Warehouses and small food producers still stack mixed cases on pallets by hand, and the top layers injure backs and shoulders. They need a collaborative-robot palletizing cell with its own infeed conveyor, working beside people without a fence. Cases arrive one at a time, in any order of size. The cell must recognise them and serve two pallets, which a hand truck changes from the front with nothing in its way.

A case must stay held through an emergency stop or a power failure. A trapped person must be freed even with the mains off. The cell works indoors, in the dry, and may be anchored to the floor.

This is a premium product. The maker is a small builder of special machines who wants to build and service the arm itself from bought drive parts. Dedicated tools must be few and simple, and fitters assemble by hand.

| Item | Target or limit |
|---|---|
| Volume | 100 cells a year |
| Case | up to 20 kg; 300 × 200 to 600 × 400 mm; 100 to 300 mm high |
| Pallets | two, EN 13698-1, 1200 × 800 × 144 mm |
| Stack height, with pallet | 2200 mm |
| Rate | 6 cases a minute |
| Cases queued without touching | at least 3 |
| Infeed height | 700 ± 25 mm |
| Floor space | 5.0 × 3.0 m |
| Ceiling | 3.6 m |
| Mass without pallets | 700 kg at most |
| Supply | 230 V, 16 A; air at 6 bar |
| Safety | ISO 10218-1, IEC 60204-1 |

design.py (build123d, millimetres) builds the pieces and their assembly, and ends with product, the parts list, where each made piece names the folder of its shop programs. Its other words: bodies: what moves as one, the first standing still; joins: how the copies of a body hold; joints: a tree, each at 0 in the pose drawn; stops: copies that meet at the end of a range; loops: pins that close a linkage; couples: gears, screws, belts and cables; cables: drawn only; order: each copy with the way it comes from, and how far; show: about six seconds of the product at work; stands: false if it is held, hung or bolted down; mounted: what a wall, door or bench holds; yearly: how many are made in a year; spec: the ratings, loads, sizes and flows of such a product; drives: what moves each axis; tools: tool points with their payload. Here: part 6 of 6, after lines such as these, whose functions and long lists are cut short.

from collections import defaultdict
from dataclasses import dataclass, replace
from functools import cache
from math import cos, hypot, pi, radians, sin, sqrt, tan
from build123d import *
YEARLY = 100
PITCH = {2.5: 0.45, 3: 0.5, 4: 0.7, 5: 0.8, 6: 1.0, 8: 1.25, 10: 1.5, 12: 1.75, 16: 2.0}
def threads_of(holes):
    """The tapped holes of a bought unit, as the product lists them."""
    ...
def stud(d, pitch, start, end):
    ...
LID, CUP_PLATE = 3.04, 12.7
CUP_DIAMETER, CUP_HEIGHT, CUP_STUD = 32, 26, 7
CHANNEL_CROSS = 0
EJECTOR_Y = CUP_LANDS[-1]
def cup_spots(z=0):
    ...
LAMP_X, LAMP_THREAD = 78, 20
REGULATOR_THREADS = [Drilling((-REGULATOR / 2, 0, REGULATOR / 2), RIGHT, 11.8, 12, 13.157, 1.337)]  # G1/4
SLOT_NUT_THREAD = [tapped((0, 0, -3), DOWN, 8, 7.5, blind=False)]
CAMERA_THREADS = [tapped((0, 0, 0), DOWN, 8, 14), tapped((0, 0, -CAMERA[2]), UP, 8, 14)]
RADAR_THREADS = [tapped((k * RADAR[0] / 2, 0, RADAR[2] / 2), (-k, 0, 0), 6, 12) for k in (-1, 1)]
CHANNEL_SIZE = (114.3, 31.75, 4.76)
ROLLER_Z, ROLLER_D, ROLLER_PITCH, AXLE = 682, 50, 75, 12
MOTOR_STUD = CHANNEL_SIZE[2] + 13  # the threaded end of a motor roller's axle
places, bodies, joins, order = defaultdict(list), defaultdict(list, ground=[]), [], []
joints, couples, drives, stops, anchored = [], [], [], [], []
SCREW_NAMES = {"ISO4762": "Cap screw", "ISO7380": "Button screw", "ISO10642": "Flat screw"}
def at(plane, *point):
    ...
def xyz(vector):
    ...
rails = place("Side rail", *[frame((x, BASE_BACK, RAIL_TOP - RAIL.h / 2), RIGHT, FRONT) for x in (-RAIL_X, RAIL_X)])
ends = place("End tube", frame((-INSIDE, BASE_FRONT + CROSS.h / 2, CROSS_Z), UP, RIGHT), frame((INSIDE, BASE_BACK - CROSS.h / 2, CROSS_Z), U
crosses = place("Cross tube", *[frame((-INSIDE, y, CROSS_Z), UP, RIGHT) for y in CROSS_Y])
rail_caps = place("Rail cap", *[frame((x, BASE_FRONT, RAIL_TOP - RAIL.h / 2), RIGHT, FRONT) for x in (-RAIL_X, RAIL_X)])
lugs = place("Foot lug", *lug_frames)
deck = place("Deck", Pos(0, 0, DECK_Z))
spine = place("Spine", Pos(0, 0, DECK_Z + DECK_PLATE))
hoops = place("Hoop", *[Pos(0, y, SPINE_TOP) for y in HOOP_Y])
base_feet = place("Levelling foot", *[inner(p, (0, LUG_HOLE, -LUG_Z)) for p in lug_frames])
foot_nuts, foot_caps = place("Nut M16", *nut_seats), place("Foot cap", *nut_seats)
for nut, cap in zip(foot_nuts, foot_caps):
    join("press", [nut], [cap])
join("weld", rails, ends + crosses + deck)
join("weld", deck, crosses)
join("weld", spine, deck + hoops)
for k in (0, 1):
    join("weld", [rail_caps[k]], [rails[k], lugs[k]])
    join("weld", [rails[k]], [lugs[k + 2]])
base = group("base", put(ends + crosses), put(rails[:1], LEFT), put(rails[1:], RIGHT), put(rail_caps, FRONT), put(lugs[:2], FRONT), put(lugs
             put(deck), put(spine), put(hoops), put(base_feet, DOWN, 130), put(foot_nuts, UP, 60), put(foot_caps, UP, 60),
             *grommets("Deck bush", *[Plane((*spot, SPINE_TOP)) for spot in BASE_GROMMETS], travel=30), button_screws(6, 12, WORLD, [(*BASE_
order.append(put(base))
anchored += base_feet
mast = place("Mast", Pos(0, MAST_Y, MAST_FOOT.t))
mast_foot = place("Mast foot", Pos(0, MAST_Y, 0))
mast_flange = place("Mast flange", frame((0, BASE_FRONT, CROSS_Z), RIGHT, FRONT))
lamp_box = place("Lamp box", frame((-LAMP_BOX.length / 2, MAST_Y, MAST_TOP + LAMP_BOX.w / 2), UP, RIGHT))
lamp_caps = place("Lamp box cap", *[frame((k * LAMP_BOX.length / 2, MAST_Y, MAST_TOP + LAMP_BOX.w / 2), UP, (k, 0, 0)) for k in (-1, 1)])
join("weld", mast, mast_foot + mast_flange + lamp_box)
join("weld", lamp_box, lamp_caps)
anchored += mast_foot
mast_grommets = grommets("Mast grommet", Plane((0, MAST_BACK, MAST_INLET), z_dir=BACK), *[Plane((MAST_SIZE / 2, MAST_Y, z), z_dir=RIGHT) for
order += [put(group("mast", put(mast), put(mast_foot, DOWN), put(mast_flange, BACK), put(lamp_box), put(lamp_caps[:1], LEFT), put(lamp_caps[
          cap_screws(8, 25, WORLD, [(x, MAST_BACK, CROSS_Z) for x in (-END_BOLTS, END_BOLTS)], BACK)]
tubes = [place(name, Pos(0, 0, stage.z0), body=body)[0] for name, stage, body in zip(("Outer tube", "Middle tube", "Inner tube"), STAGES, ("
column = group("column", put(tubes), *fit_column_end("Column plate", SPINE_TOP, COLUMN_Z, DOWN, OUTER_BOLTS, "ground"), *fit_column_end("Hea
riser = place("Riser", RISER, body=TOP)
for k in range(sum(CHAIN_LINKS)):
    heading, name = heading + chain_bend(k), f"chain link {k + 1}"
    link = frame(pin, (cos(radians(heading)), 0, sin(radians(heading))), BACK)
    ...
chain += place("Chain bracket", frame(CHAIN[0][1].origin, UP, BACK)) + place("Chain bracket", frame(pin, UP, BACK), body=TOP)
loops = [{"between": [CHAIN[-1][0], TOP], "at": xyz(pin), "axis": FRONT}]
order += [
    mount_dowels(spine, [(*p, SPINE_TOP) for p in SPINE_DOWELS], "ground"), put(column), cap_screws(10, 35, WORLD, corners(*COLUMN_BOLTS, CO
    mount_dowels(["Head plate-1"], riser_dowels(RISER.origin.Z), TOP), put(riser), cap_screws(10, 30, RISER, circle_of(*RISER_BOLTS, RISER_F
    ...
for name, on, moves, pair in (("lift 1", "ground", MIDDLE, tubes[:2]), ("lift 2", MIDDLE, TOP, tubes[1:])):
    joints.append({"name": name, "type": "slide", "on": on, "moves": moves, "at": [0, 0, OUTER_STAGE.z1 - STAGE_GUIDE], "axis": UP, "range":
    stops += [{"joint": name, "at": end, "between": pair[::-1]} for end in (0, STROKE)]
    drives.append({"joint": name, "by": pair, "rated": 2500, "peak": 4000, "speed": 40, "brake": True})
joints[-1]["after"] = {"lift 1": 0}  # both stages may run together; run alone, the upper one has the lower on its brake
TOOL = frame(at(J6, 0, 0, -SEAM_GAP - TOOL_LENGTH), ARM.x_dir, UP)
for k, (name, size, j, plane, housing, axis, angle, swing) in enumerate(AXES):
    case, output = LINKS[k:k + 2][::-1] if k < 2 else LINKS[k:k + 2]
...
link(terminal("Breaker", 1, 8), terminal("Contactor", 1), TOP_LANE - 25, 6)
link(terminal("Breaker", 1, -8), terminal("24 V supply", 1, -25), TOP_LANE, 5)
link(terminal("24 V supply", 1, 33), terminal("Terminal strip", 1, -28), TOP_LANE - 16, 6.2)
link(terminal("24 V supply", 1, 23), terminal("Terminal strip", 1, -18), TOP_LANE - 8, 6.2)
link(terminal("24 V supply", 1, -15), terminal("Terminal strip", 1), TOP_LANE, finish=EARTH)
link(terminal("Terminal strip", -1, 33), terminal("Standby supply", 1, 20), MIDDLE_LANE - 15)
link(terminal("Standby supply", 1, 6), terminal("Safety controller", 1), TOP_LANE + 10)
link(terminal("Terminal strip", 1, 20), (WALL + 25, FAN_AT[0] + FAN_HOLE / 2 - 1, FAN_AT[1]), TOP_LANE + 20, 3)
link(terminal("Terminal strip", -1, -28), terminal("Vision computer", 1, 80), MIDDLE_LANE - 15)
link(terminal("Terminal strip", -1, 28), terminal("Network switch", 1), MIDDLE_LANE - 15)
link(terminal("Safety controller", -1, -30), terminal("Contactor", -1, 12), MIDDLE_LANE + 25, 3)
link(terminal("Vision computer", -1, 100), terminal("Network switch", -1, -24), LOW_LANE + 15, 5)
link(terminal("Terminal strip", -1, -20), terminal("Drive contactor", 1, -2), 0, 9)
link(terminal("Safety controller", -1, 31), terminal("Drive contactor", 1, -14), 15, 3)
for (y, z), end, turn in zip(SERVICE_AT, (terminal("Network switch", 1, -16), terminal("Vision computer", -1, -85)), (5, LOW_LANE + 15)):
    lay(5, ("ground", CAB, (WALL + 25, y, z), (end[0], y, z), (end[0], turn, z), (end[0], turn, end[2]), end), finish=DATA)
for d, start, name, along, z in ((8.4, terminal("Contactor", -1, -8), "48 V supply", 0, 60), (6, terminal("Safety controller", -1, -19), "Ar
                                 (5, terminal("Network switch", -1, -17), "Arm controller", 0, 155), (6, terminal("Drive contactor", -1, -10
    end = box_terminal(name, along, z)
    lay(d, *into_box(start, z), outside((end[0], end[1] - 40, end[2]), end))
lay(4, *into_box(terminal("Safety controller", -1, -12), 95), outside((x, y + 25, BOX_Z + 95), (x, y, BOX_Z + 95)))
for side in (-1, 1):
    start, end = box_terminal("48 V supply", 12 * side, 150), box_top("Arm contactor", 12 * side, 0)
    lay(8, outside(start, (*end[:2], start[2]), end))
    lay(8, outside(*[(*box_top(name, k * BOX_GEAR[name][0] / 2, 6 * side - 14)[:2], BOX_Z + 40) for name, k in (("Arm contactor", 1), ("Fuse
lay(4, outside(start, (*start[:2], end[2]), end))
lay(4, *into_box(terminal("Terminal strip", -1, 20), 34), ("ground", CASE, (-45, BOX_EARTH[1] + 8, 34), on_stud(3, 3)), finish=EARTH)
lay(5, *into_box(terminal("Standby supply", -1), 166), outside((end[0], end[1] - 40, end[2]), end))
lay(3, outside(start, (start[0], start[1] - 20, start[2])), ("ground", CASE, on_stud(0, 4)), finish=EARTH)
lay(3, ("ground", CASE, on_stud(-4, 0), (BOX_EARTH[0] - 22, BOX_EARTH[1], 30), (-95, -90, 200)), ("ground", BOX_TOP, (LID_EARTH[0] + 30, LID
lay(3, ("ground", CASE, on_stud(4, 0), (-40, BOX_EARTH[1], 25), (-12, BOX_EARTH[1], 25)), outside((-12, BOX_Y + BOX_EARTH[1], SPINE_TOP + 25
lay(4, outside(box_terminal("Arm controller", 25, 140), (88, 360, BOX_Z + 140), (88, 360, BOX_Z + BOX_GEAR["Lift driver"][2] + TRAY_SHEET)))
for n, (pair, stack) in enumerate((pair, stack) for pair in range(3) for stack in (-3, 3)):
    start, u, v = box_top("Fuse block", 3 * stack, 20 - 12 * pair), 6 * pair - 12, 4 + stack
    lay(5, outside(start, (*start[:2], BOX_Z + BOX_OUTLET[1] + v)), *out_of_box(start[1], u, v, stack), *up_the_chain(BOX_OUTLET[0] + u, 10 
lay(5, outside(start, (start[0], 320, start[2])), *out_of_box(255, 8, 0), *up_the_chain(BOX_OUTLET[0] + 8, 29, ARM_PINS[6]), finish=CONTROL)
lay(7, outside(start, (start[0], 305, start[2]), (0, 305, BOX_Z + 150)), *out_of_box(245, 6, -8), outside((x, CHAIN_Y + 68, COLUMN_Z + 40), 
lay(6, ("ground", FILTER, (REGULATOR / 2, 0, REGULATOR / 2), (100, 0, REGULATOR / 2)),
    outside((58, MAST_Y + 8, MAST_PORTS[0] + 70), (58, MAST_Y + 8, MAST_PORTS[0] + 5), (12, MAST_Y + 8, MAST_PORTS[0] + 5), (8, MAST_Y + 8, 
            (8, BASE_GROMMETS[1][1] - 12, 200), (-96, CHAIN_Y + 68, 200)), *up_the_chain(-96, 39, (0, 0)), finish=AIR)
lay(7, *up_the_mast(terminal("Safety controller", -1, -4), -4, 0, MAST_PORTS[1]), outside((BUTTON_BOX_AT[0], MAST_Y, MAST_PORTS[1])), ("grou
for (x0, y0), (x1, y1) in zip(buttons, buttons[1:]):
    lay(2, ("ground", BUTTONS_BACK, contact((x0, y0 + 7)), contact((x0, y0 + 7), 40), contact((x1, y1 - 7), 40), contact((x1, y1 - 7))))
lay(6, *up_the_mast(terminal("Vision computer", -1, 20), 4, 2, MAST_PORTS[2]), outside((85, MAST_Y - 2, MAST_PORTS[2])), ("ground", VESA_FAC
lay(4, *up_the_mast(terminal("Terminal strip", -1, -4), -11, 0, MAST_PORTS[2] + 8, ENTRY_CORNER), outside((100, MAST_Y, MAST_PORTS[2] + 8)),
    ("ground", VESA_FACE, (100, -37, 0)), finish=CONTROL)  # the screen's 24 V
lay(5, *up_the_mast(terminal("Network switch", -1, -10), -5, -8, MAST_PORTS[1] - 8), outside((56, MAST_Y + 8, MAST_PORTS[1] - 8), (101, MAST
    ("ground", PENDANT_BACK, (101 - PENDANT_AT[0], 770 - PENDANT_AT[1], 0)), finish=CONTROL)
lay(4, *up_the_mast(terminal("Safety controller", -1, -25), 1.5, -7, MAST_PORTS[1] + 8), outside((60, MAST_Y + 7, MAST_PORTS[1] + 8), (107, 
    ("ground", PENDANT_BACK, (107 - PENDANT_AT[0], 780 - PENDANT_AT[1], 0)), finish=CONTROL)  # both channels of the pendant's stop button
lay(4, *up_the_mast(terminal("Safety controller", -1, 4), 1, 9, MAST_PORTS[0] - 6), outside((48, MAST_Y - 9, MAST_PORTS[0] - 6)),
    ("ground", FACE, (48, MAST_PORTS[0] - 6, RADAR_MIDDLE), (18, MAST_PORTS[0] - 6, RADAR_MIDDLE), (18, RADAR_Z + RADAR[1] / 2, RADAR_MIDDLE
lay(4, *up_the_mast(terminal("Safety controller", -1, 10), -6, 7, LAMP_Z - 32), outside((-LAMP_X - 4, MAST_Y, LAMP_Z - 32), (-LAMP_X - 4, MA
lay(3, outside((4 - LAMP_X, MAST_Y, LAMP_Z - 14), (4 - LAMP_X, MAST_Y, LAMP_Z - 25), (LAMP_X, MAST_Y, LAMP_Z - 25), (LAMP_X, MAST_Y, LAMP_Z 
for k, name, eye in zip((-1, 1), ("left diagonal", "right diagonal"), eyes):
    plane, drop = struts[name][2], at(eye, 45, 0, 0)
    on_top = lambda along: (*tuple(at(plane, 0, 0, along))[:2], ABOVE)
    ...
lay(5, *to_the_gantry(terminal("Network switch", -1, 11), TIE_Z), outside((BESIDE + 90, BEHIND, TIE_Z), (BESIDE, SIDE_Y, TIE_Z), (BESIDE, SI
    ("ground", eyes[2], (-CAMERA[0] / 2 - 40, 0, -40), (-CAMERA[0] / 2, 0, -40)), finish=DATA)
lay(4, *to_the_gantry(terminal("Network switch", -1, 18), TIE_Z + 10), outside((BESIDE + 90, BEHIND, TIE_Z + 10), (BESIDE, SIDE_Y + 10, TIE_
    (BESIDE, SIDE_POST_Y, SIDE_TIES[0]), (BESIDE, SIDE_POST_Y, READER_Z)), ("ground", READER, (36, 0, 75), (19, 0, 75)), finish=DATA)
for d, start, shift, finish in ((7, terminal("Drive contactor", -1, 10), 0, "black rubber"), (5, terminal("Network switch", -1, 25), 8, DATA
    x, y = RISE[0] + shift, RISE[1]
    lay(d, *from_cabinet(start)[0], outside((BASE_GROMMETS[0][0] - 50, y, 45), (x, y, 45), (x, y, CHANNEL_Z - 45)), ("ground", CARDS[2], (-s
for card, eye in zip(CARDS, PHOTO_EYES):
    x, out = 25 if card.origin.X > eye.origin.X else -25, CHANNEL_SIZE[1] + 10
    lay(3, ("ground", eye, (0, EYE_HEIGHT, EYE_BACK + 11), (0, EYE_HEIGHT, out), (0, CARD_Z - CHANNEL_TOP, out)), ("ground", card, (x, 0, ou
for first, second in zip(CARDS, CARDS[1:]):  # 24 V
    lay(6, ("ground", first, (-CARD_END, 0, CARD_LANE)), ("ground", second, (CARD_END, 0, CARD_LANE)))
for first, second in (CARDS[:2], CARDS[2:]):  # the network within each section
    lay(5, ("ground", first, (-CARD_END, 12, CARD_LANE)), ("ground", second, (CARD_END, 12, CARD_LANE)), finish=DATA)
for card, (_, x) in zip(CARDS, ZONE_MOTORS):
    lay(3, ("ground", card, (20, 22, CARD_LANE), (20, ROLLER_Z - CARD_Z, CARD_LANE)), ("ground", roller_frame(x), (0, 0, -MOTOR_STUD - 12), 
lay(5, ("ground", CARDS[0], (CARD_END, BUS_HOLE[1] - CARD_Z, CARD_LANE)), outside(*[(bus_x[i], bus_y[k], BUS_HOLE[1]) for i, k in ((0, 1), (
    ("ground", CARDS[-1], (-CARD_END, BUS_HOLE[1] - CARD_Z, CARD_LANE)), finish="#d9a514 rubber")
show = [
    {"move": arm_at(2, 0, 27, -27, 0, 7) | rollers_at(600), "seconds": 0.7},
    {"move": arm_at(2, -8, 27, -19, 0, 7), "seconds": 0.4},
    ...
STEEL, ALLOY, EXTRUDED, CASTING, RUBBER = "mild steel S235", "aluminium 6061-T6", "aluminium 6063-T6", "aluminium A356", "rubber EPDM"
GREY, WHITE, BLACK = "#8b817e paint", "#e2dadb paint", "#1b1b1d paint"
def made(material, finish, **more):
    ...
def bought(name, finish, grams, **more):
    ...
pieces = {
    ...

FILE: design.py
    "Green button": bought("push button 22 mm, green, 24 V", "#22633f plastic", 35, threads=[stud(22, 1.5, 0, -28)]),
    "Selector": bought("selector switch 22 mm, seven positions, 24 V", "#222226 plastic", 35, threads=[stud(22, 1.5, 0, -28)]),
    "Stop button": bought("emergency stop 22 mm, two break contacts, 24 V", "#9c2226 plastic", 35, threads=[stud(22, 1.5, 0, -28)]),
    "Lamp base": bought("LED beacon, green, 24 V 2 W", "black plastic", 50, threads=[stud(LAMP_THREAD, 1.5, 0, -14)]),
    "Lamp lens": bought("LED beacon, green, 24 V 2 W", "#35e84a plastic", 30),
    "Filter regulator": bought("filter regulator G1/4, 10 bar, with gauge", "#d8d2cc plastic", 320, threads=threads_of(REGULATOR_THREADS)),
    "Regulator knob": bought("filter regulator G1/4, 10 bar, with gauge", "black plastic", 25),
    "Air valve": bought("shut-off valve G1/4 with hose coupling", "#4a4496 plastic", 70, threads=[stud(13.157, 1.337, 0, -10)]),
    "Floor tie": made(EXTRUDED, "aluminium"),
    "Post": made(EXTRUDED, "aluminium"),
    "Top beam": made(EXTRUDED, "aluminium"),
    "Front post": made(EXTRUDED, "aluminium"),
    "Centre beam": made(EXTRUDED, "aluminium"),
    "Side post": made(EXTRUDED, "aluminium"),
    "Rear post": made(EXTRUDED, "aluminium"),
    "Side beam": made(EXTRUDED, "aluminium"),
    "Side tie": made(EXTRUDED, "aluminium"),
    "Diagonal": made(EXTRUDED, "aluminium"),
    "Brace": made(EXTRUDED, "aluminium"),
    "Short brace": made(EXTRUDED, "aluminium"),
    "Slot nut": bought("T-slot nut M8 for slot 10", "zinc steel", 12, threads=threads_of(SLOT_NUT_THREAD)),
    "Slot plate": made(STEEL, "zinc steel"),
    "Gusset": bought("die-cast gusset for profile 45", "aluminium", 160),
    "End cap": bought("end cap for profile 45 x 45", "light grey plastic", 9),
    "Camera hanger": made(STEEL, BLACK),
    "Radar bracket": made(STEEL, "#c9a227 paint"),
    "Front radar bracket": made(STEEL, BLACK, folder="radar_bracket"),
    "Camera": bought("3D camera, PoE 48 V 25 W", "#2f2f33 plastic", 1500, threads=threads_of(CAMERA_THREADS)),
    "Radar": bought("safety radar sensor 24 V 3 W", "black plastic", 380, threads=threads_of(RADAR_THREADS)),
    "Code reader": bought("code reader on its arm, PoE 48 V 5 W", "#3c3c3e plastic", 260),
    "Short channel": made(STEEL, "#3a3a3a paint"),
    "Long channel": made(STEEL, BLACK),
    "Stand tie": made(STEEL, BLACK),
    "Guide rail": made(STEEL, BLACK),
    "Conveyor leg": made(STEEL, BLACK),
    "Leg rib": made(STEEL, BLACK),
    "Leg foot": made(STEEL, BLACK),
    "Back plate": made(STEEL, "#3a3a3a paint"),
    "End plate": made(STEEL, "#6b6a68 paint"),
    "End bar": made(STEEL, BLACK),
    "Splice plate": made(STEEL, "zinc steel"),
    "Guide bracket": made(STEEL, "zinc steel"),
    "Roller": bought("conveyor roller 50 x 650, two grooves, ball bearings, sprung axle 12", "#8c8b88 paint", 1200),
    "Roller axle": bought("conveyor roller 50 x 650, two grooves, ball bearings, sprung axle 12", "blackened steel", 600),
    "Motor roller": bought("motor roller 50 x 650, 24 V 50 W, with planetary gear and threaded axle M12", "#8c8b88 paint", 1300),
    "Motor roller axle": bought("motor roller 50 x 650, 24 V 50 W, with planetary gear and threaded axle M12", "blackened steel", 1500, threads=[stud(AXLE, PITCH[AXLE], -CHANNEL_SIZE[2], -MOTOR_STUD)]),
    "Round belt": bought("endless round belt 5 x 265, polyurethane", "#8c8b88 rubber", 7, material="TPU"),
    "Zone card": bought("motor roller control card 24 V 4 A, with sensor input, two network ports and a three-way 24 V terminal", "black plastic", 110),
    "Photo-eye": bought("diffuse photoelectric sensor 24 V 1 W, range 600 with background suppression", "black plastic", 25),
    "Pallet": bought("EUR pallet 1200 x 800", "#bf9f7a paint", 24000, material="pine", prop=True),
}
for name, piece in pieces.items():
    if "bought" not in piece:
        piece.setdefault("folder", name.lower().replace(" ", "_"))
pieces |= {name: {"bought": f"{standard} {name.split()[-1]}"} for name in places for standard, kind in SCREW_NAMES.items() if name.startswith(kind)}
pieces |= {name: {"bought": name.replace("Dowel", "ISO2338")} for name in places if name.startswith("Dowel")}

product = {
    "name": "Mixed-case palletizing cell",
    "yearly": YEARLY,
    "pieces": pieces,
    "bodies": bodies,
    "joins": joins,
    "joints": joints,
    "couples": couples,
    "stops": stops,
    "drives": drives,
    "loops": loops,
    "tools": [{"on": "Cup plate-1", "at": xyz(at(TOOL, 0, 0, CUP_Z - CUP_HEIGHT)), "payload_kg": 20}],
    "cables": cables,
    "order": order,
    "show": show,
    "stands": False,
    "mounted": anchored + pallets,  # the feet are held by the site's floor anchors, which are left out; the pallets only stand on the floor
    "spec": {"grams": 635000,  # an estimate: arm 70 kg, station 300, conveyor 170, gantry 95
             "flows": [{"of": "air", "bar": 0.8, "in": xyz(at(TOOL, *cup_spots(CUP_Z)[0])), "out": xyz(at(TOOL, CHANNEL_CROSS, EJECTOR_Y, LID_Z + LID / 2)), "bore": 3}]},
}
